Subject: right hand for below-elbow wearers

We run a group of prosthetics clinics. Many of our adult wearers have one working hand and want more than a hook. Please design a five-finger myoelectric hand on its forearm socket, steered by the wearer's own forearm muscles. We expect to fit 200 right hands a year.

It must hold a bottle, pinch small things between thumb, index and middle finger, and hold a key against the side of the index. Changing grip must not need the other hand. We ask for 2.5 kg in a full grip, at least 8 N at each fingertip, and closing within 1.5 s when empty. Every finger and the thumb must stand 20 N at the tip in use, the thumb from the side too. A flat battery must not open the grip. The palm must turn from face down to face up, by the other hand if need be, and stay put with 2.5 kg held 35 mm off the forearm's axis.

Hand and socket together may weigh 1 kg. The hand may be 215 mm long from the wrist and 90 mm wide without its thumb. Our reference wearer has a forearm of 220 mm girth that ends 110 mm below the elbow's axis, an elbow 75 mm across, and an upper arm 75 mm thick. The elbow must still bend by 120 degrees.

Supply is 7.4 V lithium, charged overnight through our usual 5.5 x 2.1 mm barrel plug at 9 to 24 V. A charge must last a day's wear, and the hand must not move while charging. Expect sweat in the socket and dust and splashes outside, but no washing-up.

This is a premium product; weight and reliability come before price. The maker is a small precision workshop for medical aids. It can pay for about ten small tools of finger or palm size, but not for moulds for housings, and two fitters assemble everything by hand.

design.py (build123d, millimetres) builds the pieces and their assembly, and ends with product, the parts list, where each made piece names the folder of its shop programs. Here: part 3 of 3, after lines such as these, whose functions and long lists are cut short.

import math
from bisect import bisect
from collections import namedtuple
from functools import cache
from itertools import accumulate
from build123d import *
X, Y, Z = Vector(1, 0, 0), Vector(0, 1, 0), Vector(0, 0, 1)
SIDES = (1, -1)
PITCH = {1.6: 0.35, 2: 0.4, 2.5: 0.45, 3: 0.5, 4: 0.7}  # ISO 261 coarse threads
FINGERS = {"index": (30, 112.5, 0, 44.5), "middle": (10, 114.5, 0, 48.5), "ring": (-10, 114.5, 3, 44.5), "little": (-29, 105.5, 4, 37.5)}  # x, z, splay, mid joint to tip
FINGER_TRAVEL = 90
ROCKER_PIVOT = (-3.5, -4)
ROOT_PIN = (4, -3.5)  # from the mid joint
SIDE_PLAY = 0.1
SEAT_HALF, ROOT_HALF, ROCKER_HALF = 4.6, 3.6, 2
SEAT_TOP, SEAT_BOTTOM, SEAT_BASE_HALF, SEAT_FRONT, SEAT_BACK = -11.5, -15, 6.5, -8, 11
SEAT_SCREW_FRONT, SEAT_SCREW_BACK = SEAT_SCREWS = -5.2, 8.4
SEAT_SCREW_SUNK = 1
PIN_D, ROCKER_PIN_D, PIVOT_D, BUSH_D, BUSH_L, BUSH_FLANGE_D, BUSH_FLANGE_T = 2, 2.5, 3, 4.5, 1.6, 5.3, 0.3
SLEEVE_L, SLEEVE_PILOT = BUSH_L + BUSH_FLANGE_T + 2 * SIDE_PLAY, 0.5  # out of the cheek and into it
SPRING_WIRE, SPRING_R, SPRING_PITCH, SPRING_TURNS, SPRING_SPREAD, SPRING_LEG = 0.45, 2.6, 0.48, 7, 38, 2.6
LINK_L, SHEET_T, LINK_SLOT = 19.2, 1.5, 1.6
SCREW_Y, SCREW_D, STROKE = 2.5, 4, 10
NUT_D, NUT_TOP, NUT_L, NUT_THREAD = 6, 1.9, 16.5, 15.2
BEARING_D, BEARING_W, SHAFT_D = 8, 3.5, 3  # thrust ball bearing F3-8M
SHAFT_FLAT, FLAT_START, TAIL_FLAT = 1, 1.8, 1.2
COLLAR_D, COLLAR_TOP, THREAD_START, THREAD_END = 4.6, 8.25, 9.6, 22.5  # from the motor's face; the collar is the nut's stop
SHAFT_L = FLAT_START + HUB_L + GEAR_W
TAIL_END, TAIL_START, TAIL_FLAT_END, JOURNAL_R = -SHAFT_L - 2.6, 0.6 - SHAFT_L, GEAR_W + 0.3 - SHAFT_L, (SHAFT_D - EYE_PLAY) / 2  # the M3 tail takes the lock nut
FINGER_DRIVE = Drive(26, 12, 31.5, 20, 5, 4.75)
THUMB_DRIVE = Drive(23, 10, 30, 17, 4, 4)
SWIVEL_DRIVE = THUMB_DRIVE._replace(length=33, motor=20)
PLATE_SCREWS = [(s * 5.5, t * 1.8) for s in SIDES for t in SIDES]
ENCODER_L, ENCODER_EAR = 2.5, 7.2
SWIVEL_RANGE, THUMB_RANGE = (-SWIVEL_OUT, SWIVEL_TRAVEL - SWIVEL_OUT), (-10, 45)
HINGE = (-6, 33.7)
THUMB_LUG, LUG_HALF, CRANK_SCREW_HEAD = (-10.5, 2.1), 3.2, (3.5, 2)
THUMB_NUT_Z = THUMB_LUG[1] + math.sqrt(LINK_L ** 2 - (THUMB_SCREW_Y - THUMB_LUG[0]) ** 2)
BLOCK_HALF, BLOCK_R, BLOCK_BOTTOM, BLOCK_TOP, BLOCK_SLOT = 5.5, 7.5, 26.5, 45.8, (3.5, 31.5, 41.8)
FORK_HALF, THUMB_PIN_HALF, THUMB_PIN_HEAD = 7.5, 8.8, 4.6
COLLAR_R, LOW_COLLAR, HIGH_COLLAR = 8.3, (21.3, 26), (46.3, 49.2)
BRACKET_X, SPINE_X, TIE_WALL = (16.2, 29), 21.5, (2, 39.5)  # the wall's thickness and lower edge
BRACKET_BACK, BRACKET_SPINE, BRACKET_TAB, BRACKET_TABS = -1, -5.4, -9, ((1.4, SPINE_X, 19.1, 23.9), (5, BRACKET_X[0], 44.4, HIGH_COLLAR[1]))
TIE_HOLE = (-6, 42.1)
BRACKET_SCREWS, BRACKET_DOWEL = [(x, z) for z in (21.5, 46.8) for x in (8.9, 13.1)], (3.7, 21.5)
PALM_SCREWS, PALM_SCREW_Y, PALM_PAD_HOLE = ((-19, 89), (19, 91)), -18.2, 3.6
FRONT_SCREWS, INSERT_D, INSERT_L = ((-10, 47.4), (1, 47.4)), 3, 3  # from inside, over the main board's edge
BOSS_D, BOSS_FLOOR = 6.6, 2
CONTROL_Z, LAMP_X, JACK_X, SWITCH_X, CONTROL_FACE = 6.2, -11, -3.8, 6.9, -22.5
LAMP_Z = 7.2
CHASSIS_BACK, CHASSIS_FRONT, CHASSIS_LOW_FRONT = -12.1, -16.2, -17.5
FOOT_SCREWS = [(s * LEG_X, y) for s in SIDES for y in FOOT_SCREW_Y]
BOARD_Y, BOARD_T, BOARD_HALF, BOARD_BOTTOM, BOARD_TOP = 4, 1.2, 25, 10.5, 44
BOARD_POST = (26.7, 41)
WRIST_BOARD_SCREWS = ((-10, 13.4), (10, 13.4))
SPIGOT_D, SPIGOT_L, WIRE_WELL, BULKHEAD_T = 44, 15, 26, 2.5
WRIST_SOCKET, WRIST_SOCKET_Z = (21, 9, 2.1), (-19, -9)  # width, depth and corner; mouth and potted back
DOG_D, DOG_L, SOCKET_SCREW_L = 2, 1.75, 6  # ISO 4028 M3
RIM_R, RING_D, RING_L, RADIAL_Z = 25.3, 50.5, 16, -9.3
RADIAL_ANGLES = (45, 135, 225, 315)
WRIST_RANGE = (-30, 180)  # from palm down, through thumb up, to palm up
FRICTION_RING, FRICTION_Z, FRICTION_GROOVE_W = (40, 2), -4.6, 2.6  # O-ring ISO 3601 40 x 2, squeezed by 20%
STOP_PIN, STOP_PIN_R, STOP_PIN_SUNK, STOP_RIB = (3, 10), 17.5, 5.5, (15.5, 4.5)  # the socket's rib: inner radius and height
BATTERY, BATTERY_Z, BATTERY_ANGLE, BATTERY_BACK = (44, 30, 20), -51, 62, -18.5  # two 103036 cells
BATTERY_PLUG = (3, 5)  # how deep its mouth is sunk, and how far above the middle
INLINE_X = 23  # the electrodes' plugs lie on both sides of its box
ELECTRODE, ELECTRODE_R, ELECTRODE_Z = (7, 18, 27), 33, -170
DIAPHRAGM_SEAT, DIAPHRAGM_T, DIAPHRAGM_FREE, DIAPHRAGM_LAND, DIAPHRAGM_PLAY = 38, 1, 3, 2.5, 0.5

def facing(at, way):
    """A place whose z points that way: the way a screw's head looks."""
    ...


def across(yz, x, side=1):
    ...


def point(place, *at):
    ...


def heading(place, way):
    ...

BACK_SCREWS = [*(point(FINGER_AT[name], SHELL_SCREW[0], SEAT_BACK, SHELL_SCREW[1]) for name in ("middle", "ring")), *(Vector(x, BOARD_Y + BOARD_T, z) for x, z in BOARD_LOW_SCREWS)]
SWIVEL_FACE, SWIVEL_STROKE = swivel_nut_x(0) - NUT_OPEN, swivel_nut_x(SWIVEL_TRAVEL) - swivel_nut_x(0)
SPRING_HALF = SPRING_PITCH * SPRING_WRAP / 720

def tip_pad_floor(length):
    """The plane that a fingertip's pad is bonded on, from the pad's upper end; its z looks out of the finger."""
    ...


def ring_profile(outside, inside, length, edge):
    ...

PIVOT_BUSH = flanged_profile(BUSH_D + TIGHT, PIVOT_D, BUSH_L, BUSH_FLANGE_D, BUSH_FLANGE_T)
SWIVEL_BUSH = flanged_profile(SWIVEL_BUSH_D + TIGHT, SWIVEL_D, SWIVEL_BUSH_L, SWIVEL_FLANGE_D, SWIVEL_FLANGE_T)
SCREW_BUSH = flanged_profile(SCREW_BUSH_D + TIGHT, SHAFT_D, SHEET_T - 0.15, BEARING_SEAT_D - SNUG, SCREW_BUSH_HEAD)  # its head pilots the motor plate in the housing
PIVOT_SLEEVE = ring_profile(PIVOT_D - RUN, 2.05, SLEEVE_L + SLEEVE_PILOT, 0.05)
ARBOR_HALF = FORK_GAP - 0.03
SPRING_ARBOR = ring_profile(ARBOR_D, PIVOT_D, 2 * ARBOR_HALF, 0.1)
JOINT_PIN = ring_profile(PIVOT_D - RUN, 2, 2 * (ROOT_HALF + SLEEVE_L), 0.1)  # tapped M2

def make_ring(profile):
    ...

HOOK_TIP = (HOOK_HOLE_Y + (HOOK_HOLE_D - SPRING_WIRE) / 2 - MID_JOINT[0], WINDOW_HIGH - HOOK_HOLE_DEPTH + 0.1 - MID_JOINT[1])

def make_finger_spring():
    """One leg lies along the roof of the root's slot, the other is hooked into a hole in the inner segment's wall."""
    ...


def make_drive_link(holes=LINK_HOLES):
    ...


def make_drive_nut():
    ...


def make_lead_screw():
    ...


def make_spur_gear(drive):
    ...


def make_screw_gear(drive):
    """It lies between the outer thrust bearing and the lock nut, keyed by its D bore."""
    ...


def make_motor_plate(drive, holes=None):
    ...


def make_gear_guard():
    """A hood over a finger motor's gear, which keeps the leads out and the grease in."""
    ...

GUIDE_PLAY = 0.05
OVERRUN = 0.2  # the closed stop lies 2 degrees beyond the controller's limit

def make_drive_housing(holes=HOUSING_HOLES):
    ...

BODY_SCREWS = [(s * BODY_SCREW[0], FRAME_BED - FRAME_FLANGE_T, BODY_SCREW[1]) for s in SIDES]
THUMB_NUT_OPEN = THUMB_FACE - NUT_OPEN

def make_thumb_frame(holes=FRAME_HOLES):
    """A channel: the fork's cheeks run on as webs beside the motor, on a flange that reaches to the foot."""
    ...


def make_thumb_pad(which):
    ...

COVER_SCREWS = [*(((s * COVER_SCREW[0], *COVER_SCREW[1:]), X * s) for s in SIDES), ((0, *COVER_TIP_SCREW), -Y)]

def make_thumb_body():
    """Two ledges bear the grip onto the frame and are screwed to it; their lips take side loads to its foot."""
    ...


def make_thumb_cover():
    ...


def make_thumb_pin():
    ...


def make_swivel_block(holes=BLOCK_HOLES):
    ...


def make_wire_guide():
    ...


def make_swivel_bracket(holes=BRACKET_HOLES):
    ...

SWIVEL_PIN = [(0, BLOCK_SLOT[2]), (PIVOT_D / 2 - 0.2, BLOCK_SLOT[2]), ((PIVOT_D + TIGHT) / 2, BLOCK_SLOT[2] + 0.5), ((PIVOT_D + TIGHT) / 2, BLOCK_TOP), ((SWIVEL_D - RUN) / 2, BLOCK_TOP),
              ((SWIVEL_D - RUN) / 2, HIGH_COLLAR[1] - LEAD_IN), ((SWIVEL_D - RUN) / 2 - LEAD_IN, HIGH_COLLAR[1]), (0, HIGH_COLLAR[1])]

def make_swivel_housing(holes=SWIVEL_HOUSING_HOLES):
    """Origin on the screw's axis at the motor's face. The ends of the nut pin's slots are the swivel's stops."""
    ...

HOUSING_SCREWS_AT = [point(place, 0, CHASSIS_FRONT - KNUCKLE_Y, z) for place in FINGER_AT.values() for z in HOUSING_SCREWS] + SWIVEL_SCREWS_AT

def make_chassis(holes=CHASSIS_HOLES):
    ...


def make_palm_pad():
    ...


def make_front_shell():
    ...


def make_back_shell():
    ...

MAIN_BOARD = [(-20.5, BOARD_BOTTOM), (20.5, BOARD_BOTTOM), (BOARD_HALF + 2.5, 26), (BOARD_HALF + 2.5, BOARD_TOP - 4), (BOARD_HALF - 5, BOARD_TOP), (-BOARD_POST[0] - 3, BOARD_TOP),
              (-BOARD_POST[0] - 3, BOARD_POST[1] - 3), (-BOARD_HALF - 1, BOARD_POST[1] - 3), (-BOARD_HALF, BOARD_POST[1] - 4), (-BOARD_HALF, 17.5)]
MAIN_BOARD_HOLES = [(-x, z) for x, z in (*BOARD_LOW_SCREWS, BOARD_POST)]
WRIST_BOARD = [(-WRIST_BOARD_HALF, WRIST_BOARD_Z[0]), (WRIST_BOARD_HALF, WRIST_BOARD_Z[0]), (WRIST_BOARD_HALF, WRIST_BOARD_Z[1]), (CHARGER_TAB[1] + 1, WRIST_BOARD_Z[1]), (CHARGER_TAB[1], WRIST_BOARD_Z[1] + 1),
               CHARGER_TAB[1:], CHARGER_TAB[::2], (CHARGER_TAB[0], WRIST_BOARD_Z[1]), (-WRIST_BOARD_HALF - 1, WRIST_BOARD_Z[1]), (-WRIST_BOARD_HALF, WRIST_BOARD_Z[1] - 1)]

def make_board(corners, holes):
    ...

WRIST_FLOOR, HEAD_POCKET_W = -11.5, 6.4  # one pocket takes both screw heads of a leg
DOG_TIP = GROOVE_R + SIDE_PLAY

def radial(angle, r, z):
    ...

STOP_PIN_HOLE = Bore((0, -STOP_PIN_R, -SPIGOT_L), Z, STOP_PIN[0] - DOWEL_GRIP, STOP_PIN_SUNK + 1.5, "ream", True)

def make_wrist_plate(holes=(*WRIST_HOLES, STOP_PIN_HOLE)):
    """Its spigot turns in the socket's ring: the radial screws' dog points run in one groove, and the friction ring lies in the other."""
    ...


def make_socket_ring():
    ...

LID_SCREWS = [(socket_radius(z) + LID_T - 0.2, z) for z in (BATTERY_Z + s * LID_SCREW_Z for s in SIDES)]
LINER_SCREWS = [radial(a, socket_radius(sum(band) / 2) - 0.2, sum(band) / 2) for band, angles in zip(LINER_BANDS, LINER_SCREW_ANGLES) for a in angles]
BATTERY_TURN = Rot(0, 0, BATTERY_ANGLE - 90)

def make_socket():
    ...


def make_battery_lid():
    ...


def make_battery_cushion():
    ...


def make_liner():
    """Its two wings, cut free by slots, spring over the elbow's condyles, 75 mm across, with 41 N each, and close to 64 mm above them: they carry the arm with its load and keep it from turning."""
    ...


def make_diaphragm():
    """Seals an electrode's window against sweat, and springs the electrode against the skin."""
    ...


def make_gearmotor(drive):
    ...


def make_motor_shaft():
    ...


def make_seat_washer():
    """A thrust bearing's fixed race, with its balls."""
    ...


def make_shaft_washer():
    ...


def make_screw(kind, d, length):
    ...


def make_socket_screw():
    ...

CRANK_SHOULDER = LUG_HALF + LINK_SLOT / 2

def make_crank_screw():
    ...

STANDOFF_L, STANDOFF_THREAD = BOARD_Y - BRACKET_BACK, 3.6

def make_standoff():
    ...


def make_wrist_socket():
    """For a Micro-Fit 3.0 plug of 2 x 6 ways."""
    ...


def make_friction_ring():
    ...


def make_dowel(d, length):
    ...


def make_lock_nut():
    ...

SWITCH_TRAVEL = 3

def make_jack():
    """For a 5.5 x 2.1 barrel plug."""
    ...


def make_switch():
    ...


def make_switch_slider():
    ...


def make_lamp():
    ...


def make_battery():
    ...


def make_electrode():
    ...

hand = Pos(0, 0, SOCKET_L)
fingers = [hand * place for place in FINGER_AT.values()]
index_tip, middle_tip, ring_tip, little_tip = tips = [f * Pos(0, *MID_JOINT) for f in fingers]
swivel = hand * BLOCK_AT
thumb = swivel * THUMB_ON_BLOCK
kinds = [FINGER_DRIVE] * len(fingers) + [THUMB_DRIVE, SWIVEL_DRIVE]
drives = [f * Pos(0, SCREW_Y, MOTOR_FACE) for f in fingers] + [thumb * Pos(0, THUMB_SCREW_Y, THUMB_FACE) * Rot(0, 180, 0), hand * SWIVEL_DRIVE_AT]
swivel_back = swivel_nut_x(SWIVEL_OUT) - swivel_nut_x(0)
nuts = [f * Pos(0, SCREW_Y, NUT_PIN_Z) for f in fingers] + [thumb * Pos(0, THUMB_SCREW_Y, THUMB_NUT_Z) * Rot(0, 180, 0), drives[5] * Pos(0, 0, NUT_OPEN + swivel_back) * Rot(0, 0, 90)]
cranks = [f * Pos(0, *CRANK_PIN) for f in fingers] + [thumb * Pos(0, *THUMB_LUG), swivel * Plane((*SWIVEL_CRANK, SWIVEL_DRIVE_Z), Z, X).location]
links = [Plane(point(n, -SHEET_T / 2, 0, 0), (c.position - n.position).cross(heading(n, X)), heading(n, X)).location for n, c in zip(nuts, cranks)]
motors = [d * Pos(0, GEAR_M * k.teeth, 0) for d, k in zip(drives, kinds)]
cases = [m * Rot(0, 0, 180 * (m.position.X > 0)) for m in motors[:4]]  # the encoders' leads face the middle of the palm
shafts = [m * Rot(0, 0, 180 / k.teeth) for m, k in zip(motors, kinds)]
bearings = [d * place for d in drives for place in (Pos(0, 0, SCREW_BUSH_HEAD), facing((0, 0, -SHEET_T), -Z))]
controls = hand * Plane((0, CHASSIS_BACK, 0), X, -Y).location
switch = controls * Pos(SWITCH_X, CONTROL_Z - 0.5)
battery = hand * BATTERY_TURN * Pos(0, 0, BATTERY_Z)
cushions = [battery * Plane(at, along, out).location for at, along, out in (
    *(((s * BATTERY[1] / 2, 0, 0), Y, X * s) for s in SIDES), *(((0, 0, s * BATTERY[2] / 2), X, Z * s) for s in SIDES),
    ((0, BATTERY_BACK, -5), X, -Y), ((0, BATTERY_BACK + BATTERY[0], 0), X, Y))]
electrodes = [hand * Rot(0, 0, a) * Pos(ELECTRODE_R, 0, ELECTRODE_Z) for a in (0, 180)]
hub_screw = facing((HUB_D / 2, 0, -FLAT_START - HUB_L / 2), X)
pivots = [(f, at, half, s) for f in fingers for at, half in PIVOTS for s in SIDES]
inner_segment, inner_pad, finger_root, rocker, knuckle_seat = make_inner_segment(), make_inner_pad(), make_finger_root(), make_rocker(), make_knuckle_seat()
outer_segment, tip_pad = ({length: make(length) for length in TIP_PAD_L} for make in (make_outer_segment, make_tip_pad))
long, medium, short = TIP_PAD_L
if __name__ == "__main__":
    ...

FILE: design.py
    pivot_bush, pivot_sleeve, joint_pin, spring_arbor, swivel_bush, swivel_pin = map(make_ring, (PIVOT_BUSH, PIVOT_SLEEVE, JOINT_PIN, SPRING_ARBOR, SWIVEL_BUSH, SWIVEL_PIN))
    screw_bush, seat_washer, shaft_washer = make_ring(SCREW_BUSH), make_seat_washer(), make_shaft_washer()
    drive_housing, drive_nut, drive_link, lead_screw = make_drive_housing(), make_drive_nut(), make_drive_link(), make_lead_screw()
    (finger_plate, thumb_plate), (finger_gear, thumb_gear), (finger_screw_gear, thumb_screw_gear) = ((make(FINGER_DRIVE), make(THUMB_DRIVE)) for make in (make_motor_plate, make_spur_gear, make_screw_gear))
    finger_motor, motor_shaft, gear_guard, finger_spring = make_gearmotor(FINGER_DRIVE), make_motor_shaft(), make_gear_guard(), make_finger_spring()
    electrode, diaphragm, socket_screw = make_electrode(), make_diaphragm(), make_socket_screw()
    lock_nut, insert, cushion = make_lock_nut(), make_ring([(r, -z) for r, z in ring_profile(INSERT_D, 2, INSERT_L, 0.1)]), make_battery_cushion()
    screw, dowel = cache(make_screw), cache(make_dowel)

    assembly = Compound(children=[
        hand * make_socket(),  # Socket-1
        hand * make_liner(),  # Liner-1
        hand * make_socket_ring(),  # Socket ring-1
        battery * make_battery(),  # Battery-1
        *[place * cushion for place in cushions],  # Battery cushion
        hand * BATTERY_TURN * make_battery_lid(),  # Battery lid-1
        *[e * electrode for e in electrodes],  # Electrode
        *[e * Plane.YZ.offset(DIAPHRAGM_SEAT - ELECTRODE_R).location * diaphragm for e in electrodes],  # Diaphragm
        *[hand * radial(BATTERY_ANGLE, r, z) * screw("sunk", 2.2, 8) for r, z in LID_SCREWS],  # Lid screw
        *[hand * place * screw("sunk", 2.2, 8) for place in LINER_SCREWS],  # Liner screw
        *[hand * radial(a, DOG_TIP + SOCKET_SCREW_L, RADIAL_Z) * socket_screw for a in RADIAL_ANGLES],  # Socket screw
        hand * make_wrist_plate(),  # Wrist plate-1
        hand * make_wrist_socket(),  # Wrist connector-1
        hand * Pos(0, 0, FRICTION_Z) * make_friction_ring(),  # Wrist friction ring-1
        hand * facing(Vector(STOP_PIN_HOLE.at) + Z * STOP_PIN_SUNK, -Z) * dowel(*STOP_PIN),  # Wrist stop pin-1
        *[hand * facing((x, y, WRIST_FLOOR), -Z) * screw("cap", 3, 18) for x, y in FOOT_SCREWS],  # Foot screw
        hand * make_chassis(),  # Chassis-1
        hand * make_front_shell(),  # Front shell-1
        hand * make_back_shell(),  # Back shell-1
        hand * make_palm_pad(),  # Palm pad-1
        *[hand * facing((x, PALM_SCREW_Y, z), -Y) * screw("cap", 1.6, 6) for x, z in PALM_SCREWS],  # Palm screw
        *[hand * facing((x, CHASSIS_LOW_FRONT, z), Y) * insert for x, z in FRONT_SCREWS],  # Shell insert
        *[hand * facing((x, CHASSIS_BACK, z), Y) * screw("cap", 2, 8) for x, z in FRONT_SCREWS],  # Front shell screw
        *[hand * facing(at + Y * BOSS_FLOOR, Y) * screw("cap", 2, 6) for at in BACK_SCREWS[:2]],  # Upper shell screw
        *[hand * facing(at + Y * BOSS_FLOOR, Y) * screw("cap", 2, 8) for at in BACK_SCREWS[2:]],  # Lower shell screw
        hand * Plane((0, BOARD_Y, 0), -X, Y).location * make_board(MAIN_BOARD, MAIN_BOARD_HOLES),  # Main board-1
        hand * Plane((0, CHASSIS_BACK + BOARD_T, 0), X, -Y).location * make_board(WRIST_BOARD, WRIST_BOARD_SCREWS),  # Wrist board-1
        *[hand * facing((x, y + BOARD_T, z), Y) * screw("cap", 2, 4) for y, spots in ((CHASSIS_BACK, WRIST_BOARD_SCREWS), (BOARD_Y, [BOARD_POST])) for x, z in spots],  # Board screw
        hand * facing((BOARD_POST[0], BRACKET_BACK, BOARD_POST[1]), Y) * make_standoff(),  # Standoff-1
        controls * Pos(JACK_X, CONTROL_Z) * make_jack(),  # Charging jack-1
        switch * make_switch(),  # Slide switch-1
        switch * make_switch_slider(),  # Switch slider-1
        controls * Pos(LAMP_X, LAMP_Z) * make_lamp(),  # Lamp-1
        *[f * drive_housing for f in fingers],  # Drive housing
        drives[5] * make_swivel_housing(),  # Swivel housing-1
        *[hand * facing(at, -Y) * screw("sunk", 2, 6) for at in HOUSING_SCREWS_AT],  # Housing screw
        *[d * lead_screw for d in drives],  # Lead screw
        *[d * screw_bush for d in drives],  # Screw bush
        *[place * seat_washer for place in bearings],  # Bearing seat ring
        *[place * shaft_washer for place in bearings],  # Bearing shaft ring
        *[n * drive_nut for n in nuts],  # Drive nut
        *[n * across((0, 0), -4) * dowel(PIN_D, 8) for n in nuts],  # Nut pin
        *[place * drive_link for place in links],  # Drive link
        *[c * across((0, 0), -2) * dowel(PIN_D, 4) for c in (*cranks[:4], cranks[5])],  # Crank pin
        cranks[4] * across((0, 0), LUG_HALF) * make_crank_screw(),  # Crank screw-1
        *[d * Pos(0, 0, -SHEET_T) * finger_plate for d in drives[:4]],  # Motor plate
        *[d * Pos(0, 0, -SHEET_T) * thumb_plate for d in drives[4:]],  # Thumb motor plate
        *[d * facing((x, y, -SHEET_T), -Z) * screw("cap", 1.6, 6) for d in drives for x, y in PLATE_SCREWS],  # Plate screw
        *[c * finger_motor for c in cases],  # Finger gearmotor
        *[s * motor_shaft for s in shafts[:4]],  # Finger gearmotor shaft
        motors[4] * make_gearmotor(THUMB_DRIVE),  # Thumb gearmotor-1
        shafts[4] * motor_shaft,  # Thumb gearmotor shaft-1
        motors[5] * make_gearmotor(SWIVEL_DRIVE),  # Swivel gearmotor-1
        shafts[5] * motor_shaft,  # Swivel gearmotor shaft-1
        *[m * facing((s * k.bolt_r, 0, -SHEET_T), -Z) * screw("sunk", 1.6, 4) for m, k in zip(motors, kinds) for s in SIDES],  # Motor screw
        *[s * Pos(0, 0, -FLAT_START) * finger_gear for s in shafts[:4]],  # Finger gear
        *[s * Pos(0, 0, -FLAT_START) * thumb_gear for s in shafts[4:]],  # Thumb gear
        *[d * Pos(0, 0, -SHAFT_L) * finger_screw_gear for d in drives[:4]],  # Finger screw gear
        *[d * Pos(0, 0, -SHAFT_L) * thumb_screw_gear for d in drives[4:]],  # Thumb screw gear
        *[s * hub_screw * screw("set", 2, 2.5) for s in shafts],  # Hub screw
        *[m * gear_guard for m in motors[:4]],  # Gear guard
        *[d * facing((0, 0, -SHAFT_L), -Z) * lock_nut for d in drives],  # Lock nut
        *[f * knuckle_seat for f in fingers],  # Knuckle seat
        *[f * Pos(0, SEAT_SCREW_FRONT, SEAT_TOP - SEAT_SCREW_SUNK) * screw("cap", 2, 6) for f in fingers],  # Front seat screw
        *[f * Pos(0, SEAT_SCREW_BACK, SEAT_TOP - SEAT_SCREW_SUNK) * screw("cap", 2, 6) for f in fingers],  # Back seat screw
        *[f * Pos(0, *ROCKER_PIVOT) * rocker for f in fingers],  # Rocker
        *[f * across(ROCKER_PIVOT, -4) * dowel(ROCKER_PIN_D, 8) for f in fingers],  # Rocker pin
        *[f * inner_segment for f in fingers],  # Inner segment
        *[f * inner_pad for f in fingers],  # Inner pad
        *[f * across(at, half + SIDE_PLAY + BUSH_L, s) * pivot_bush for f, at, half, s in pivots],  # Pivot bush
        *[f * across(at, half + SLEEVE_L, s) * screw("pan", 2, 4.5) for f, at, half, s in pivots],  # Pivot screw
        *[f * across((0, 0), SEAT_HALF - SLEEVE_PILOT, s) * pivot_sleeve for f in fingers for s in SIDES],  # Pivot sleeve
        *[t * finger_root for t in tips],  # Finger root
        *[t * across((0, 0), -ROOT_HALF - SLEEVE_L) * joint_pin for t in tips],  # Joint pin
        *[t * across(ROOT_PIN, -3.5) * dowel(PIN_D, 7) for t in tips],  # Root pin
        *[t * across((0, 0), -ARBOR_HALF) * spring_arbor for t in tips],  # Spring arbor
        *[t * finger_spring for t in tips],  # Finger spring
        middle_tip * outer_segment[long],  # Long outer segment-1
        *[t * outer_segment[medium] for t in (index_tip, ring_tip)],  # Outer segment
        little_tip * outer_segment[short],  # Short outer segment-1
        middle_tip * tip_pad[long],  # Long tip pad-1
        *[t * tip_pad[medium] for t in (index_tip, ring_tip)],  # Tip pad
        little_tip * tip_pad[short],  # Short tip pad-1
        hand * make_swivel_bracket(),  # Swivel bracket-1
        *[hand * facing((x, BRACKET_TAB, z), Y) * screw("cap", 2, 8) for x, z in BRACKET_SCREWS],  # Bracket screw
        hand * facing((BRACKET_DOWEL[0], CHASSIS_LOW_FRONT, BRACKET_DOWEL[1]), Y) * dowel(PIN_D, 8),  # Bracket dowel-1
        *[swivel * facing((0, 0, z), way) * swivel_bush for z, way in ((LOW_COLLAR[1], Z), (HIGH_COLLAR[0], -Z))],  # Swivel bush
        swivel * make_swivel_block(),  # Swivel block-1
        swivel * make_wire_guide(),  # Wire guide-1
        *[swivel * place * swivel_pin for place in (facing((0, 0, BLOCK_BOTTOM + BLOCK_TOP), -Z), Pos())],  # Swivel pin
        *[thumb * across((0, 0), BLOCK_HALF - BUSH_FLANGE_T, s) * pivot_bush for s in SIDES],  # Pivot bush
        thumb * make_thumb_frame(),  # Thumb frame-1
        thumb * make_thumb_body(),  # Thumb body-1
        thumb * make_thumb_cover(),  # Thumb cover-1
        thumb * make_thumb_pad("inner"),  # Inner thumb pad-1
        thumb * make_thumb_pad("tip"),  # Thumb tip pad-1
        thumb * across((0, 0), 0, -1) * make_thumb_pin(),  # Thumb pin-1
        thumb * across((0, 0), THUMB_PIN_HALF) * screw("pan", 2, 4.5),  # Pivot screw-17
        *[thumb * facing(at, way) * screw("pan", 1.6, 4) for at, way in COVER_SCREWS[:2]],  # Cover screw
        thumb * facing(*COVER_SCREWS[2]) * screw("pan", 1.4, 10),  # Nail screw-1
        *[thumb * facing(at, -Y) * screw("pan", 1.6, 6) for at in BODY_SCREWS],  # Thumb body screw
    ])

    SATIN, STEEL, BLACK, WHITE, RUBBER, TAN = "aluminium", "stainless steel", "blackened steel", "#e8e8e6 paint", "#141a26 rubber", "#96693a plastic"
    ALLOY, TURNING_STEEL = "aluminium 7075-T6", "stainless steel 303"
    made = {
        ("PA12", WHITE): ["Front shell", "Back shell", "Long outer segment", "Outer segment", "Short outer segment", "Thumb body", "Thumb cover"],
        ("PA12", TAN): ["Socket", "Battery lid"],
        ("PA12", "#e6dcc8 plastic"): ["Liner"],
        ("PA12", "black plastic"): ["Wire guide", "Gear guard"],
        ("foam", "black rubber"): ["Battery cushion"],
        ("aluminium A356", WHITE): ["Inner segment"],
        ("rubber NBR", RUBBER): ["Palm pad", "Inner pad", "Long tip pad", "Tip pad", "Short tip pad", "Inner thumb pad", "Thumb tip pad", "Diaphragm"],
        (ALLOY, SATIN): ["Chassis", "Drive housing", "Swivel housing", "Knuckle seat", "Swivel bracket", "Swivel block", "Thumb frame"],
        ("aluminium 6061-T6", SATIN): ["Wrist plate", "Socket ring"],
        (TURNING_STEEL, STEEL): ["Finger root", "Lead screw", "Joint pin", "Pivot sleeve", "Spring arbor", "Thumb pin", "Swivel pin"],
        ("stainless steel 420", STEEL): ["Rocker"],
        ("alloy steel 42CrMo4", BLACK): ["Drive link", "Motor plate", "Thumb motor plate"],
        ("case-hardening steel 16MnCr5", BLACK): ["Finger gear", "Thumb gear", "Finger screw gear", "Thumb screw gear"],
        ("phosphor bronze", "bronze"): ["Drive nut", "Pivot bush", "Swivel bush", "Screw bush"],
        ("stainless spring steel 301", STEEL): ["Finger spring"],
        ("FR4", "black plastic"): ["Main board", "Wrist board"],
    }
    standard = {
        "Lock nut": "ISO4032 M3", "Shell insert": "INSERT M2x3", "Hub screw": "ISO4026 M2x2.5", "Foot screw": "ISO4762 M3x18", "Wrist stop pin": "ISO2338 3x10",
        "Palm screw": "ISO4762 M1.6x6", "Front seat screw": "ISO4762 M2x6", "Back seat screw": "ISO4762 M2x6", "Plate screw": "ISO4762 M1.6x6", "Upper shell screw": "ISO4762 M2x6",
        "Lower shell screw": "ISO4762 M2x8", "Bracket screw": "ISO4762 M2x8", "Board screw": "ISO4762 M2x4", "Front shell screw": "ISO4762 M2x8", "Housing screw": "ISO10642 M2x6",
    }

    def thread(male, d, pitch, start, end):
        return {"male": male, "d": d, "pitch": pitch, "from": start, "to": end}

    def gearmotor(name, drive, title, grams):
        holes = [thread(False, 1.6, PITCH[1.6], [s * drive.bolt_r, 0, 0], [s * drive.bolt_r, 0, 3.4]) for s in SIDES]
        return {name: {"bought": title, "finish": STEEL, "material": "steel", "grams": grams, "threads": holes}, f"{name} shaft": {"bought": title, "finish": STEEL, "material": "steel", "grams": 1}}

    def bought_screw(title, finish, d, start, end, pitch=None):
        return {"bought": title, "finish": finish, "material": "steel", "threads": [thread(True, d, pitch or PITCH[d], [0, 0, -start], [0, 0, -end])]}

    pieces = {
        **{name: {"folder": name.lower().replace(" ", "_"), "material": material, "finish": finish} for (material, finish), names in made.items() for name in names},
        **{name: {"bought": size, "finish": BLACK if name == "Front seat screw" else STEEL} for name, size in standard.items()},
        **gearmotor("Finger gearmotor", FINGER_DRIVE, "coreless gear motor 12 mm 7.4 V 5.9 W, 30000 rpm, 7.5 mNm stall, 44:1 planetary, Hall encoder", 16),
        **gearmotor("Thumb gearmotor", THUMB_DRIVE, "coreless gear motor 10 mm 7.4 V 3.1 W, 30000 rpm, 4 mNm stall, 36:1 planetary, Hall encoder", 11),
        **gearmotor("Swivel gearmotor", SWIVEL_DRIVE, "coreless gear motor 10 mm 7.4 V 3.9 W, 30000 rpm, 5 mNm stall, 44:1 planetary, Hall encoder", 12),
        **{name: {"bought": "thrust ball bearing 3x8x3.5, F3-8M races with a full complement of ten 1.588 mm balls", "finish": STEEL, "material": "hardened steel", "grams": grams} for name, grams in (("Bearing seat ring", 0.6), ("Bearing shaft ring", 0.3))},
        **{name: {"bought": f"hardened dowel pin DIN 6325 {size}", "finish": STEEL, "material": "hardened steel"}
           for name, size in (("Nut pin", "2x8"), ("Bracket dowel", "2x8"), ("Root pin", "2x7"), ("Crank pin", "2x4"), ("Rocker pin", "2.5x8"))},
        **{name: bought_screw("countersunk thread-forming screw 2.2x8", STEEL, 2.2, 0.8, 8, -0.8) for name in ("Lid screw", "Liner screw")},
        "Motor screw": bought_screw("countersunk screw ISO 7046 M1.6x4", STEEL, 1.6, 1, 4),
        "Pivot screw": bought_screw("low-head cross screw M2x4.5, stainless", STEEL, 2, 0, 4.5),
        "Cover screw": bought_screw("low-head cross screw M1.6x4", BLACK, 1.6, 0, 4),
        "Nail screw": bought_screw("thread-forming pan screw 1.4x10", BLACK, 1.4, 0, 10, -0.45),
        "Thumb body screw": bought_screw("thread-forming low-head screw 1.6x6, stainless", STEEL, 1.6, 0, 6, -0.5),
        "Socket screw": bought_screw("set screw with dog point ISO 4028 M3x6", BLACK, 3, 0, SOCKET_SCREW_L - DOG_L),
        "Crank screw": bought_screw("hardened shoulder screw M1.6, shoulder 2 mm across and 4 mm long", STEEL, 1.6, CRANK_SHOULDER, 2 * LUG_HALF),
        "Standoff": {"bought": "hexagon standoff M2, male and female, 5 mm", "finish": "brass", "material": "brass",
                     "threads": [thread(True, 2, PITCH[2], [0, 0, 0], [0, 0, -STANDOFF_THREAD]), thread(False, 2, PITCH[2], [0, 0, STANDOFF_L], [0, 0, STANDOFF_L - STANDOFF_THREAD])]},
        "Battery": {"bought": "lithium-ion battery pack 7.4 V 1100 mAh 6 A with protection, balancer, 10k thermistor and JST PA socket", "finish": "blue plastic", "material": "plastic", "grams": 54},
        "Wrist friction ring": {"bought": "ORING 40x2", "finish": "black rubber", "material": "rubber NBR"},  # 90 Shore A
        "Wrist connector": {"bought": "panel socket Micro-Fit 3.0, 2x6 ways, 5 A, potted, with leads", "finish": "black plastic", "material": "plastic", "grams": 3},
        "Electrode": {"bought": "myoelectric sensor with amplifier, 3.3 V", "finish": "grey plastic", "material": "plastic", "grams": 4.5},
        "Charging jack": {"bought": "upright board socket for a 5.5 x 2.1 barrel plug, 5 A, with break contact", "finish": "black plastic", "material": "plastic", "grams": 1.2},
        "Slide switch": {"bought": "slide switch 30 V 5 A", "finish": "black plastic", "material": "plastic", "grams": 1},
        "Switch slider": {"bought": "slide switch 30 V 5 A", "finish": "black plastic", "material": "plastic", "grams": 0.2},
        "Lamp": {"bought": "green indicator LED on a spacer, 3 mm, 2 V 5 mA", "finish": "#16281c plastic", "material": "plastic", "grams": 0.2},
    }
    pieces["Finger spring"]["flexible"] = True
    pieces["Lead screw"]["threads"] = [thread(True, SCREW_D, PITCH[SCREW_D], [0, 0, THREAD_START], [0, 0, THREAD_END]), thread(True, SHAFT_D, PITCH[SHAFT_D], [0, 0, TAIL_START], [0, 0, TAIL_END])]
    pieces["Drive nut"]["threads"] = [thread(False, SCREW_D, PITCH[SCREW_D], [0, 0, -NUT_L], [0, 0, NUT_THREAD - NUT_L])]

    bodies, joints, stops, loops, couples, joins, springs, driven, tools, modules = {"socket": [], "palm": []}, [], [], [], [], [], [], [], [], []

    def several(name, first, count):
        return [f"{name}-{first + i}" for i in range(count)]

    def pair(name, n):
        return several(name, 2 * n - 1, 2)

    def joint(name, on, moves, place, axis, kind="hinge", **more):
        joints.append({"name": name, "type": kind, "on": on, "moves": moves, "at": place.position, "axis": heading(place, axis), **more})

    def put(copies, place=None, way=None, travel=15):
        step = {"put": [copies] if isinstance(copies, str) else copies}
        if isinstance(way, list):
            return {**step, "path": [heading(place, move) for move in way]}
        return {**step, "from": heading(place, way), "travel": travel} if place is not None else step

    def group(name, *steps):
        return {"group": name, "steps": list(steps)}

    def copies_in(step):
        return [copy for inner in step.get("steps", []) for copy in copies_in(inner)] + [copy for copy in step.get("put", []) if not copy.startswith("@")]

    def screw_drive(n, name, carrier, housing, nut, plate, motor, gear, stroke):
        """Motor, spur gears, lead screw, nut and link of one axis; gives the steps that build them."""
        d, seats, rings, bush, pin, link = drives[n - 1], pair("Bearing seat ring", n), pair("Bearing shaft ring", n), f"Screw bush-{n}", f"Nut pin-{n}", f"Drive link-{n}"
        shaft, screw_gear, screws = motor.replace("-", " shaft-"), gear.replace("gear", "screw gear"), several("Plate screw", 4 * n - 3, 4)
        bodies[carrier] += [housing, plate, motor, bush, *seats, *screws, *pair("Motor screw", n)]
        bodies.update({f"{name} motor": [shaft, gear, f"Hub screw-{n}"], f"{name} screw": [f"Lead screw-{n}", *rings, screw_gear, f"Lock nut-{n}"], f"{name} nut": [nut], f"{name} link": [link, pin]})
        joint(f"{name} nut", carrier, f"{name} nut", nuts[n - 1], Z, "slide", range=stroke)
        joint(f"{name} link", f"{name} nut", f"{name} link", nuts[n - 1], X, range=[-14, 14])
        joint(f"{name} screw", carrier, f"{name} screw", d, Z)
        joint(f"{name} motor", carrier, f"{name} motor", motors[n - 1], Z)
        couples.append({"follows": f"{name} screw", "drive": f"{name} nut", "ratio": -360 / PITCH[SCREW_D], "between": [f"Lead screw-{n}", nut]})
        couples.append({"follows": f"{name} motor", "drive": f"{name} screw", "ratio": -1, "between": [gear, screw_gear]})
        joins.extend([[pin, link, "press"], [bush, plate, "press"], [f"Lock nut-{n}", f"Lead screw-{n}", "glue"]])  # thread locker keeps the bearings' setting
        return [put(housing), put(f"Lead screw-{n}", d, -Z, 30), put([seats[0], rings[0]], d, -Z, 20), put(nut, d, Z, 35),
                group(f"{name} motor", put(plate), put(bush, d, Z), put([motor, shaft], d, Z), put(pair("Motor screw", n), d, -Z)), put(f"@{name} motor", d, -Z, 45),
                put(screws, d, -Z), put([seats[1], rings[1]], d, -Z), put(screw_gear, d, -Z), put(f"Lock nut-{n}", d, -Z), put(gear, d, -Z), put(f"Hub screw-{n}", shafts[n - 1], X, 10)]

    # Wrist: turned with the other hand. The greased O-ring drags with about 0.6 N on each mm of its groove's 128, or 1.5 N m; 2.5 kg held 35 mm off the axis ask 0.9 N m.
    joint("wrist", "socket", "palm", hand * Pos(0, 0, -SPIGOT_L / 2), Z, range=WRIST_RANGE, holds_by=["Wrist friction ring-1", "Socket ring-1"])
    stops += [{"joint": "wrist", "at": end, "between": ["Wrist stop pin-1", "Socket-1"]} for end in WRIST_RANGE]
    joins.append(["Wrist stop pin-1", "Wrist plate-1", "press"])

    # Fingers: 2.35 mN m/A x 44 x 0.78 on M4 x 0.7 at 24% give 250 N at the drivers' 1.43 A limit and 160 N at the rated 0.92 A; the pins pass 88% of it.
    # The linkage's arm is 4.8 mm at the open end and 7 mm at most; the ratings hold for the least, where the pad presses with 10 N.
    # Speeds are those of the unloaded axis; a finger keeps 70% of it at its rated torque. Duty is 15%: a motor runs for a second or two, and the screw then holds the grip.
    # Screws, gears and pins run in MoS2 grease. Each lock nut sets the play of its two thrust bearings; it and all machine screws take thread locker.
    # The nut is pinned to its link, so the motor both closes and opens a finger. The spring only takes up play: 4.8 to 9.8 N mm, at 570 to 1180 MPa.
    # An open finger stands on its knuckle seat, past nut, pin and bearings. A bent one puts 14 to 22 times its tip's load on them: 45 to 70 N reach the bearings' static rating.
    shells = ["Outer segment-1", "Long outer segment-1", "Outer segment-2", "Short outer segment-1"]
    pads = ["Tip pad-1", "Long tip pad-1", "Tip pad-2", "Short tip pad-1"]

    for n, (name, f, tip, shell, pad) in enumerate(zip(FINGERS, fingers, tips, shells, pads), 1):
        segment, root, bar, seat = (f"{piece}-{n}" for piece in ("Inner segment", "Finger root", "Rocker", "Knuckle seat"))
        bushes, screws, sleeves = several("Pivot bush", 4 * n - 3, 4), several("Pivot screw", 4 * n - 3, 4), pair("Pivot sleeve", n)
        bodies.update({f"{name} inner": [segment, f"Inner pad-{n}", *bushes], f"{name} rocker": [bar, f"Crank pin-{n}"],
                       f"{name} outer": [root, shell, pad, f"Joint pin-{n}", f"Root pin-{n}", f"Spring arbor-{n}", f"Finger spring-{n}", *screws[2:]]})
        joint(name, "palm", f"{name} inner", f, X, range=[0, FINGER_TRAVEL])
        joint(f"{name} mid", f"{name} inner", f"{name} outer", tip, X, range=[0, FINGER_TRAVEL + 2])
        joint(f"{name} rocker", "palm", f"{name} rocker", f * Pos(0, *ROCKER_PIVOT), X, range=[0, FINGER_TRAVEL + 1])
        loops.append({"between": [f"{name} rocker", f"{name} outer"], "at": point(tip, 0, *ROOT_PIN), "axis": heading(f, X)})
        loops.append({"between": [f"{name} link", f"{name} rocker"], "at": cranks[n - 1].position, "axis": heading(f, X)})
        joins += [*([bush, segment, "press"] for bush in bushes), [f"Crank pin-{n}", bar, "press"], [f"Rocker pin-{n}", seat, "press"], [f"Root pin-{n}", root, "press"],
                  [f"Joint pin-{n}", root, "press"], [shell, root, "glue"], [pad, shell, "glue"], [f"Inner pad-{n}", segment, "glue"], [f"Gear guard-{n}", f"Motor plate-{n}", "glue"]]
        springs.append({"copy": f"Finger spring-{n}", "from": [f"{name} outer", point(tip, SPRING_HALF, -SPRING_LEG, SPRING_R)], "to": [f"{name} inner", point(tip, -SPRING_HALF, *HOOK_TIP)]})
        stops.append({"joint": name, "at": 0, "between": [bar, seat]})
        driven.append({"joint": name, "by": [f"Finger gearmotor-{n}", f"Finger gearmotor shaft-{n}"], "rated": 0.67, "peak": 1.04, "speed": 70})
        tools.append({"on": pad, "at": point(tip * tip_pad_floor(FINGERS[name][3]).location, 0, -9, 2.5), "payload_kg": 0.6})
        modules.append(group(
            name, *screw_drive(n, name, "palm", f"Drive housing-{n}", f"Drive nut-{n}", f"Motor plate-{n}", f"Finger gearmotor-{n}", f"Finger gear-{n}", [-OVERRUN, STROKE + OVERRUN]),
            put(f"Gear guard-{n}", f, -Z), put(seat, f, Z), put([f"Front seat screw-{n}", f"Back seat screw-{n}"], f, Z, 25),
            group(f"{name} linkage", put(bar), put(f"Drive link-{n}", f, -Z), put(f"Crank pin-{n}", f, X), put(root, f, Z), put(f"Root pin-{n}", f, X)),
            put(f"@{name} linkage", f, Z, 40), put([f"Nut pin-{n}", f"Rocker pin-{n}"], f, X),
            group(f"{name} segment", put(segment), put(bushes[::2], f, X), put(bushes[1::2], f, -X), put(f"Inner pad-{n}", f, -Y)),
            put(f"@{name} segment", f, [(0, -2.1, 1.4), (0, -1.1, 2.4), (0, 0, 56)]),
            put(sleeves[0], f, X), put(screws[0], f, X), put(sleeves[1], f, -X), put(screws[1], f, -X),
            group(f"{name} spring", put(f"Spring arbor-{n}"), put(f"Finger spring-{n}", f, X)), put(f"@{name} spring", f, -Y), put(f"Joint pin-{n}", f, X), put(screws[2], f, X), put(screws[3], f, -X),
            put(shell, f, Z, 20), put(pad, f, tip_pad_floor(long).z_dir)))

    # Thumb: 36:1 gives 142 N at the 1 A limit, on an arm of 9 to 11 mm. Swivel: 44:1 gives 174 N at 1 A and 122 N at the rated 0.7 A, on an arm of 4.7 to 6.3 mm.
    bodies["switch"] = ["Switch slider-1"]
    bodies["swivel block"] = ["Swivel block-1", "Wire guide-1", *pair("Swivel pin", 1), "Crank pin-5", "Crank screw-1", *pair("Pivot bush", 9)]
    bodies["thumb"] = ["Thumb body-1", "Thumb cover-1", "Inner thumb pad-1", "Thumb tip pad-1", "Thumb pin-1", "Pivot screw-17", "Nail screw-1", *pair("Cover screw", 1), *pair("Thumb body screw", 1)]
    joint("thumb swivel", "palm", "swivel block", swivel * Pos(0, 0, HINGE[1]), -Z, range=SWIVEL_RANGE)
    joint("thumb", "swivel block", "thumb", thumb, -X, range=THUMB_RANGE)
    joint("power switch", "palm", "switch", switch * Pos(0, 0, 3.5), -X, "slide", range=[0, SWITCH_TRAVEL])
    loops += [{"between": [f"{name} link", "swivel block"], "at": crank.position, "axis": heading(crank, X)} for name, crank in zip(("thumb", "swivel"), cranks[4:])]
    thumb_drive = group("thumb drive", *screw_drive(5, "thumb", "thumb", "Thumb frame-1", "Drive nut-5", "Thumb motor plate-1", "Thumb gearmotor-1", "Thumb gear-1",
                                                    [THUMB_NUT_Z - THUMB_NUT_OPEN, THUMB_NUT_Z - THUMB_NUT_OPEN + STROKE + OVERRUN + GUIDE_PLAY]),
                        put("Drive link-5", thumb, -Z, 30), put("Nut pin-5", thumb, X))
    swivel_drive = group("swivel drive", *screw_drive(6, "swivel", "palm", "Swivel housing-1", "Drive nut-6", "Thumb motor plate-2", "Swivel gearmotor-1", "Thumb gear-2",
                                                      [-swivel_back - GUIDE_PLAY, SWIVEL_STROKE - swivel_back + GUIDE_PLAY]))
    driven += [{"joint": "thumb", "by": ["Thumb gearmotor-1", "Thumb gearmotor shaft-1"], "rated": 0.6, "peak": 1.18, "speed": 55},
               {"joint": "thumb swivel", "by": ["Swivel gearmotor-1", "Swivel gearmotor shaft-1"], "rated": 0.5, "peak": 0.7, "speed": 75}]
    tools.append({"on": "Thumb tip pad-1", "at": point(thumb, 0, 2, 60), "payload_kg": 0.6})
    joins += [*([bush, "Swivel bracket-1", "press"] for bush in pair("Swivel bush", 1)), ["Bracket dowel-1", "Chassis-1", "press"],
              *([part, "Swivel block-1", "press"] for part in (*pair("Pivot bush", 9), *pair("Swivel pin", 1), "Crank pin-5")),
              *([part, "Wrist board-1", "solder"] for part in ("Charging jack-1", "Slide switch-1", "Lamp-1")),
              *([f"Diaphragm-{n}", part, "glue"] for n in (1, 2) for part in ("Liner-1", f"Electrode-{n}")),
              ["Socket ring-1", "Socket-1", "glue"], ["Wrist connector-1", "Wrist plate-1", "glue"], ["Wire guide-1", "Swivel block-1", "glue"],
              *([part, "Battery-1", "glue"] for part in several("Battery cushion", 1, len(cushions))),
              *([part, "Front shell-1", "press"] for part in pair("Shell insert", 1)),  # knurled and set hot
              ["Inner thumb pad-1", "Thumb body-1", "glue"], ["Thumb tip pad-1", "Thumb body-1", "glue"], ["Palm pad-1", "Front shell-1", "glue"]]

    swivel_unit = group(
        "swivel", put("Swivel bracket-1"), put("Swivel bush-1", swivel, [(0, 0, 4), (0, -20, 0)]), put("Swivel bush-2", swivel, [(0, 0, -4), (0, -20, 0)]),
        group("block", put("Swivel block-1"), put("Pivot bush-17", swivel, X), put("Pivot bush-18", swivel, -X), put("Drive link-6", swivel, Y), put("Crank pin-5", swivel, -Z), put("Wire guide-1", swivel, Y)),
        put("@block", hand, -Y, 30), put("Swivel pin-1", hand, -Z), put("Swivel pin-2", hand, Z), put("Standoff-1", hand, Y))
    thumb_unit = group(
        "thumb", put("Thumb body-1"), put(["Inner thumb pad-1", "Thumb tip pad-1"], thumb, Y), thumb_drive,
        {**put("@thumb drive", thumb, [(0, -21, 30)]), "turn": {"at": point(thumb, 0, -8, 8), "axis": heading(thumb, X), "angle": 10}},
        put(pair("Thumb body screw", 1), thumb, -Y), put("Thumb cover-1", thumb, -Y), put("Cover screw-1", thumb, X), put("Cover screw-2", thumb, -X), put("Nail screw-1", thumb, -Y))
    hand_unit = group(
        "hand", put("Chassis-1"), *(step for module in modules for step in (module, put(f"@{module['group']}", hand, Y, 30))), put(several("Housing screw", 1, 8), hand, -Y),
        put("Bracket dowel-1", hand, Y), swivel_unit, put("@swivel", hand, Y, 45), put(several("Bracket screw", 1, 4), hand, Y, 25),
        swivel_drive, put("@swivel drive", hand, Y, 30), put(pair("Housing screw", 5), hand, -Y), put("Nut pin-6", hand, -Z, 35),
        group("controls", put("Wrist board-1"), put(["Charging jack-1", "Lamp-1"], hand, -Y), put(["Slide switch-1", "Switch slider-1"], hand, -Y)), put("@controls", hand, Y, 30), put(pair("Board screw", 1), hand, Y, 25),
        group("wrist", put("Wrist plate-1"), put(["Wrist connector-1", "Wrist stop pin-1"], hand, -Z), put("Wrist friction ring-1", hand, -Z)),
        put("@wrist", hand, -Z), put(several("Foot screw", 1, 4), hand, -Z, 25),
        group("front", put("Front shell-1"), put(pair("Shell insert", 1), hand, Y, 25), put("Palm pad-1", hand, -Y, 25)), put("@front", hand, -Y, 40),
        put(pair("Front shell screw", 1), hand, Y, 35), put(pair("Palm screw", 1), hand, -Y),
        thumb_unit, put("@thumb", thumb, Z, 30), put("Thumb pin-1", thumb, -X, 25), put(["Pivot screw-17", "Crank screw-1"], thumb, X),
        put("Main board-1", hand, Y), put("Board screw-3", hand, Y), put("Back shell-1", hand, Y, 40), put([*pair("Upper shell screw", 1), *pair("Lower shell screw", 1)], hand, Y, 30))
    bodies["palm"] += [copy for copy in copies_in(hand_unit) if not any(copy in listed for listed in bodies.values())]
    order = [
        put("Socket-1"), put("Socket ring-1", hand, Z, 25),
        *(group(f"electrode {n}", put(f"Electrode-{n}"), put(f"Diaphragm-{n}", place, X)) for n, place in enumerate(electrodes, 1)),
        group("liner", put("Liner-1"), put("@electrode 1", hand, X), put("@electrode 2", hand, -X)), put("@liner", hand, -Z, 150),
        *(put(f"Liner screw-{n}", place, Z) for n, place in enumerate(LINER_SCREWS, 1)),
        hand_unit, put("@hand", hand, Z, 25), *(put(f"Socket screw-{n}", Rot(0, 0, a), X) for n, a in enumerate(RADIAL_ANGLES, 1)),
        group("battery", put("Battery-1"), *(put(f"Battery cushion-{n}", place, Z) for n, place in enumerate(cushions, 1))),
        put("@battery", battery, Y, 55), put("Battery lid-1", battery, Y), put(pair("Lid screw", 1), battery, Y)]

    # Rails: 7.4 V, 3.3 A in a full grip and 5 A for a moment, to which the controller holds the sum of its shunts; from the battery through the wrist connector and the wrist board's
    # 5 A fuse, jack and switch to the main board. 3.3 V, 0.1 A from U5 for controller, radio, encoders and electrodes. The wrist board's charger reads the pack's thermistor.
    # Index and middle motor: U2, J2 and J3; ring and little: U3, J4 and J5, all limited to 1.43 A, on DF13 contacts of 2 A; thumb and swivel: U4, J6 and J7, 1 A. Each lead carries its Hall encoder too.
    # Electrodes: through the wrist connector to J8, which has seven ways against the motors' six. The screws lock themselves, so there are no brakes
    harnesses = []
    MOTOR_WIRES = (("{}_M1", "red", None), ("{}_M2", "black", None), ("+3V3", "blue", 0.01), ("GND", "green", 0.01), ("{}_A", "yellow", 0.001), ("{}_B", "white", 0.001))

    def palm(*at):
        return point(hand, *at)

    def socket(ref, after="Board screw-3", **more):
        return {"board": "Main board-1", "ref": ref, "after": after, **more}

    def lead(copy, place, at, out, row, pitch=0.7):
        return {"on": copy, "by": "lead", "at": point(place, *at), "out": heading(place, out), "row": heading(place, row), "pitch": pitch}

    def motor_lead(name, rated, ref, after, start, *runs, **holds):
        gauge = 28 if name in FINGERS else 30
        harnesses.append({"name": f"{name.capitalize()} motor lead", "after": after, "ends": {"motor": start, "board": socket(ref, **{"amps": 2} if name in FINGERS else {})}, "holds": holds, "runs": list(runs),
                          "wires": [[net.format(name.upper()), f"motor.{pin}", f"board.{pin}", f"AWG{gauge + 2 if amps else gauge} flex {colour}", amps or rated] for pin, (net, colour, amps) in enumerate(MOTOR_WIRES, 1)]})

    for n, (name, place, case, free) in enumerate(zip(FINGERS, motors, cases, (23, 28, 27, 18)), 1):
        motor, beside = f"Finger gearmotor-{n}", Y.rotate(Axis.Z, math.copysign(50, place.position.X)) * ENCODER_EAR
        motor_lead(name, 0.92, f"J{n + 1}", "Board screw-3", lead(motor, case, (ENCODER_EAR, 0, FINGER_DRIVE.length - ENCODER_L + 0.5), -Z, Y), ["motor", 23.5, "tape", free, "board"],
                   tape={"by": "tape", "on": motor, "at": point(place, beside.X, beside.Y, 7), "along": heading(place, Z)})
    thumb_tape, swivel_tape = ({"by": "tape", "on": "Swivel bracket-1", "at": palm(SPINE_X + 3, BRACKET_BACK + 1, z), "along": X} for z in (34, 28.5))
    motor_lead("swivel", 0.7, "J7", "Nut pin-6", lead("Swivel gearmotor-1", motors[5], (3, 0, SWIVEL_DRIVE.length), Z, Y),
               {"via": ["motor", 19, palm(17, 0.5, 33), "tape"], "cover": "braid"}, ["tape", 17, "board"], tape=swivel_tape)
    motor_lead("thumb", 0.5, "J6", "Crank screw-1", lead("Thumb gearmotor-1", motors[4], (0, 0.8, THUMB_DRIVE.length), Z, X),
               {"via": ["motor", 43, point(swivel, 0, -7, 37.6), point(swivel, 0, 0, 37), "tie"], "cover": "braid"}, ["tie", 14, "tape", 16, "board"],
               tie={"tie": "Swivel bracket-1", "at": palm(BRACKET_X[0] + TIE_WALL[0] / 2, TIE_HOLE[0], TIE_WALL[1] - 1.2), "along": Y.rotate(Axis.Z, 15)}, tape=thumb_tape)

    def power_wires(plus, signal, minus, start, end, pins=range(1, 6)):
        kinds = 2 * [(plus, "AWG24 silicone red", 1.65)] + [(signal, "AWG28 silicone yellow", 0.005)] + 2 * [(minus, "AWG24 silicone black", 1.65)]
        return [[net, f"{start}.{n}", f"{end}.{pin}", *wire] for n, (pin, (net, *wire)) in enumerate(zip(pins, kinds), 1)]

    def electrode_wires(n, start, first, end, last):
        return [[net, f"{start}.{first + k}", f"{end}.{last + k}", f"AWG30 flex {colour}", 0.002] for k, (net, colour) in enumerate((("+3V3", "red"), (f"EMG{n}", "white"), ("GND", "black")))]

    harnesses.append({"name": "Feed", "after": "Board screw-3", "ends": {"wrist": {"board": "Wrist board-1", "ref": "J2", "out": Y, "after": "@controls"}, "main": socket("J1")},
                      "runs": [["wrist", 32, palm(5, 0, 4), "main"]], "wires": power_wires("VM", "LAMP", "GND", "wrist", "main", range(5, 0, -1))})
    harnesses.append({"name": "Wrist power lead", "after": "Foot screw-1",
                      "ends": {"connector": lead("Wrist connector-1", hand, (-1.5, -1.5, WRIST_SOCKET_Z[1]), Z, -X, 3), "wrist": {"board": "Wrist board-1", "ref": "J1", "out": Y}},
                      "runs": [["connector", 32, "wrist"]], "wires": power_wires("BAT+", "NTC", "BAT-", "connector", "wrist")})
    harnesses.append({"name": "Wrist signal lead", "after": "Board screw-3", "ends": {"connector": lead("Wrist connector-1", hand, (-4, 2.5, WRIST_SOCKET_Z[1]), Z, -X, 1.5), "board": socket("J8")},
                      "runs": [["connector", 23, "board"]], "wires": [wire for n in (1, 2) for wire in electrode_wires(n, "connector", 3 * n - 2, "board", 3 * n - 2)]})

    # Each electrode's lead ends in a plug of 5.1 x 3.2 mm, which passes beside the battery's box and is mated outside the wrist before the hand goes on.
    def inline(side, way, mate):
        return {"by": "PicoBlade 3", "at": point(battery, side * INLINE_X, 0, 0), "out": way, "row": heading(battery, Y), "mates": mate, "keyed": "numbered sleeves"}

    for n, (side, place) in enumerate(zip(SIDES, electrodes), 1):
        harnesses.append({
            "name": f"Electrode lead {n}", "after": "@electrode 2",
            "ends": {"sensor": lead(f"Electrode-{n}", place, (ELECTRODE[0] - 0.4, 0, ELECTRODE[2] / 2), Z, Y), "plug": inline(side, -Z, f"Socket harness.sensor{n}")},
            "holds": {"tape": {"by": "tape", "on": "Liner-1", "at": palm(side * 34, 0, -129), "along": (-0.24 * side, 0, 1)}},
            "runs": [{"via": ["sensor", 29, "tape", 140, point(battery, side * 4, side * 18, -42), point(battery, side * 10, side * -12, -28), "plug"], "cover": "twisted"}],
            "wires": electrode_wires(n, "sensor", 1, "plug", 1)})
    harnesses.append({
        "name": "Socket harness", "after": "Liner screw-4",
        "ends": {"plug": {"on": "Wrist connector-1", "by": "Micro-Fit 2x6", "at": palm(0, 0, WRIST_SOCKET_Z[0]), "out": -Z, "row": X},
                 "pack": {"on": "Battery-1", "by": "JST PA 5", "at": point(battery, 0, BATTERY_BACK + BATTERY_PLUG[0], BATTERY_PLUG[1]), "out": heading(battery, -Y), "row": heading(battery, X)},
                 **{f"sensor{n}": inline(side, Z, f"Electrode lead {n}.plug") for n, side in enumerate(SIDES, 1)}},
        "runs": [["plug", 95, point(battery, 0, 12, 18), point(battery, -16, 6, 20), point(battery, -15, -11, 20), point(battery, 0, -22, 16), "pack"],
                 *({"via": [f"sensor{n}", 55, point(battery, side * 18, 0, 18), "plug"], "cover": "twisted"} for n, side in enumerate(SIDES, 1))],
        "wires": [*power_wires("BAT+", "NTC", "BAT-", "plug", "pack"), *(wire for n in (1, 2) for wire in electrode_wires(n, f"sensor{n}", 1, "plug", 3 * n + 4))]})

    product = {
        "name": "Five-finger myoelectric hand on its forearm socket",
        "yearly": 200,
        "pieces": pieces, "bodies": bodies, "joins": joins, "joints": joints, "stops": stops, "loops": loops, "couples": couples, "springs": springs,
        "drives": driven, "tools": tools, "harnesses": harnesses, "order": order,
        "show": [{"move": {"thumb swivel": 75, "index": 40, "middle": 40}, "seconds": 1.1},
                 {"move": {"index": 65, "middle": 66, "thumb": 35, "ring": 70, "little": 70}, "seconds": 1.1},  # tripod grip
                 {"move": {"index": 0, "middle": 0, "ring": 0, "little": 0, "thumb": -8, "wrist": 90}, "seconds": 1.1},
                 {"move": {"index": 52, "middle": 55, "ring": 58, "little": 60, "thumb": 22, "thumb swivel": 66}, "seconds": 1},  # round a cup
                 {"move": {"thumb": 0, "thumb swivel": -20, "wrist": -20}, "seconds": 1.2},
                 {"move": {"index": 74, "middle": 90, "ring": 90, "little": 90, "thumb": 37}, "seconds": 0.8},
                 {"move": {"thumb swivel": 38}, "seconds": 0.9},  # key grip: the swivel presses the pad's flank on the side of the index, with 13 N
                 {"move": {"index": 0, "middle": 0, "ring": 0, "little": 0, "thumb": 0, "thumb swivel": 0, "wrist": 0}, "seconds": 1.4}],
        "spec": {"grams": 850, "volts": 7.4,
                 "loads": [{"on": "Long tip pad-1", "newtons": 20, "way": Y}, {"on": "Thumb tip pad-1", "newtons": 20, "way": heading(thumb, -Y)}, {"on": "Thumb tip pad-1", "newtons": 20, "way": heading(thumb, X)}]},
    }
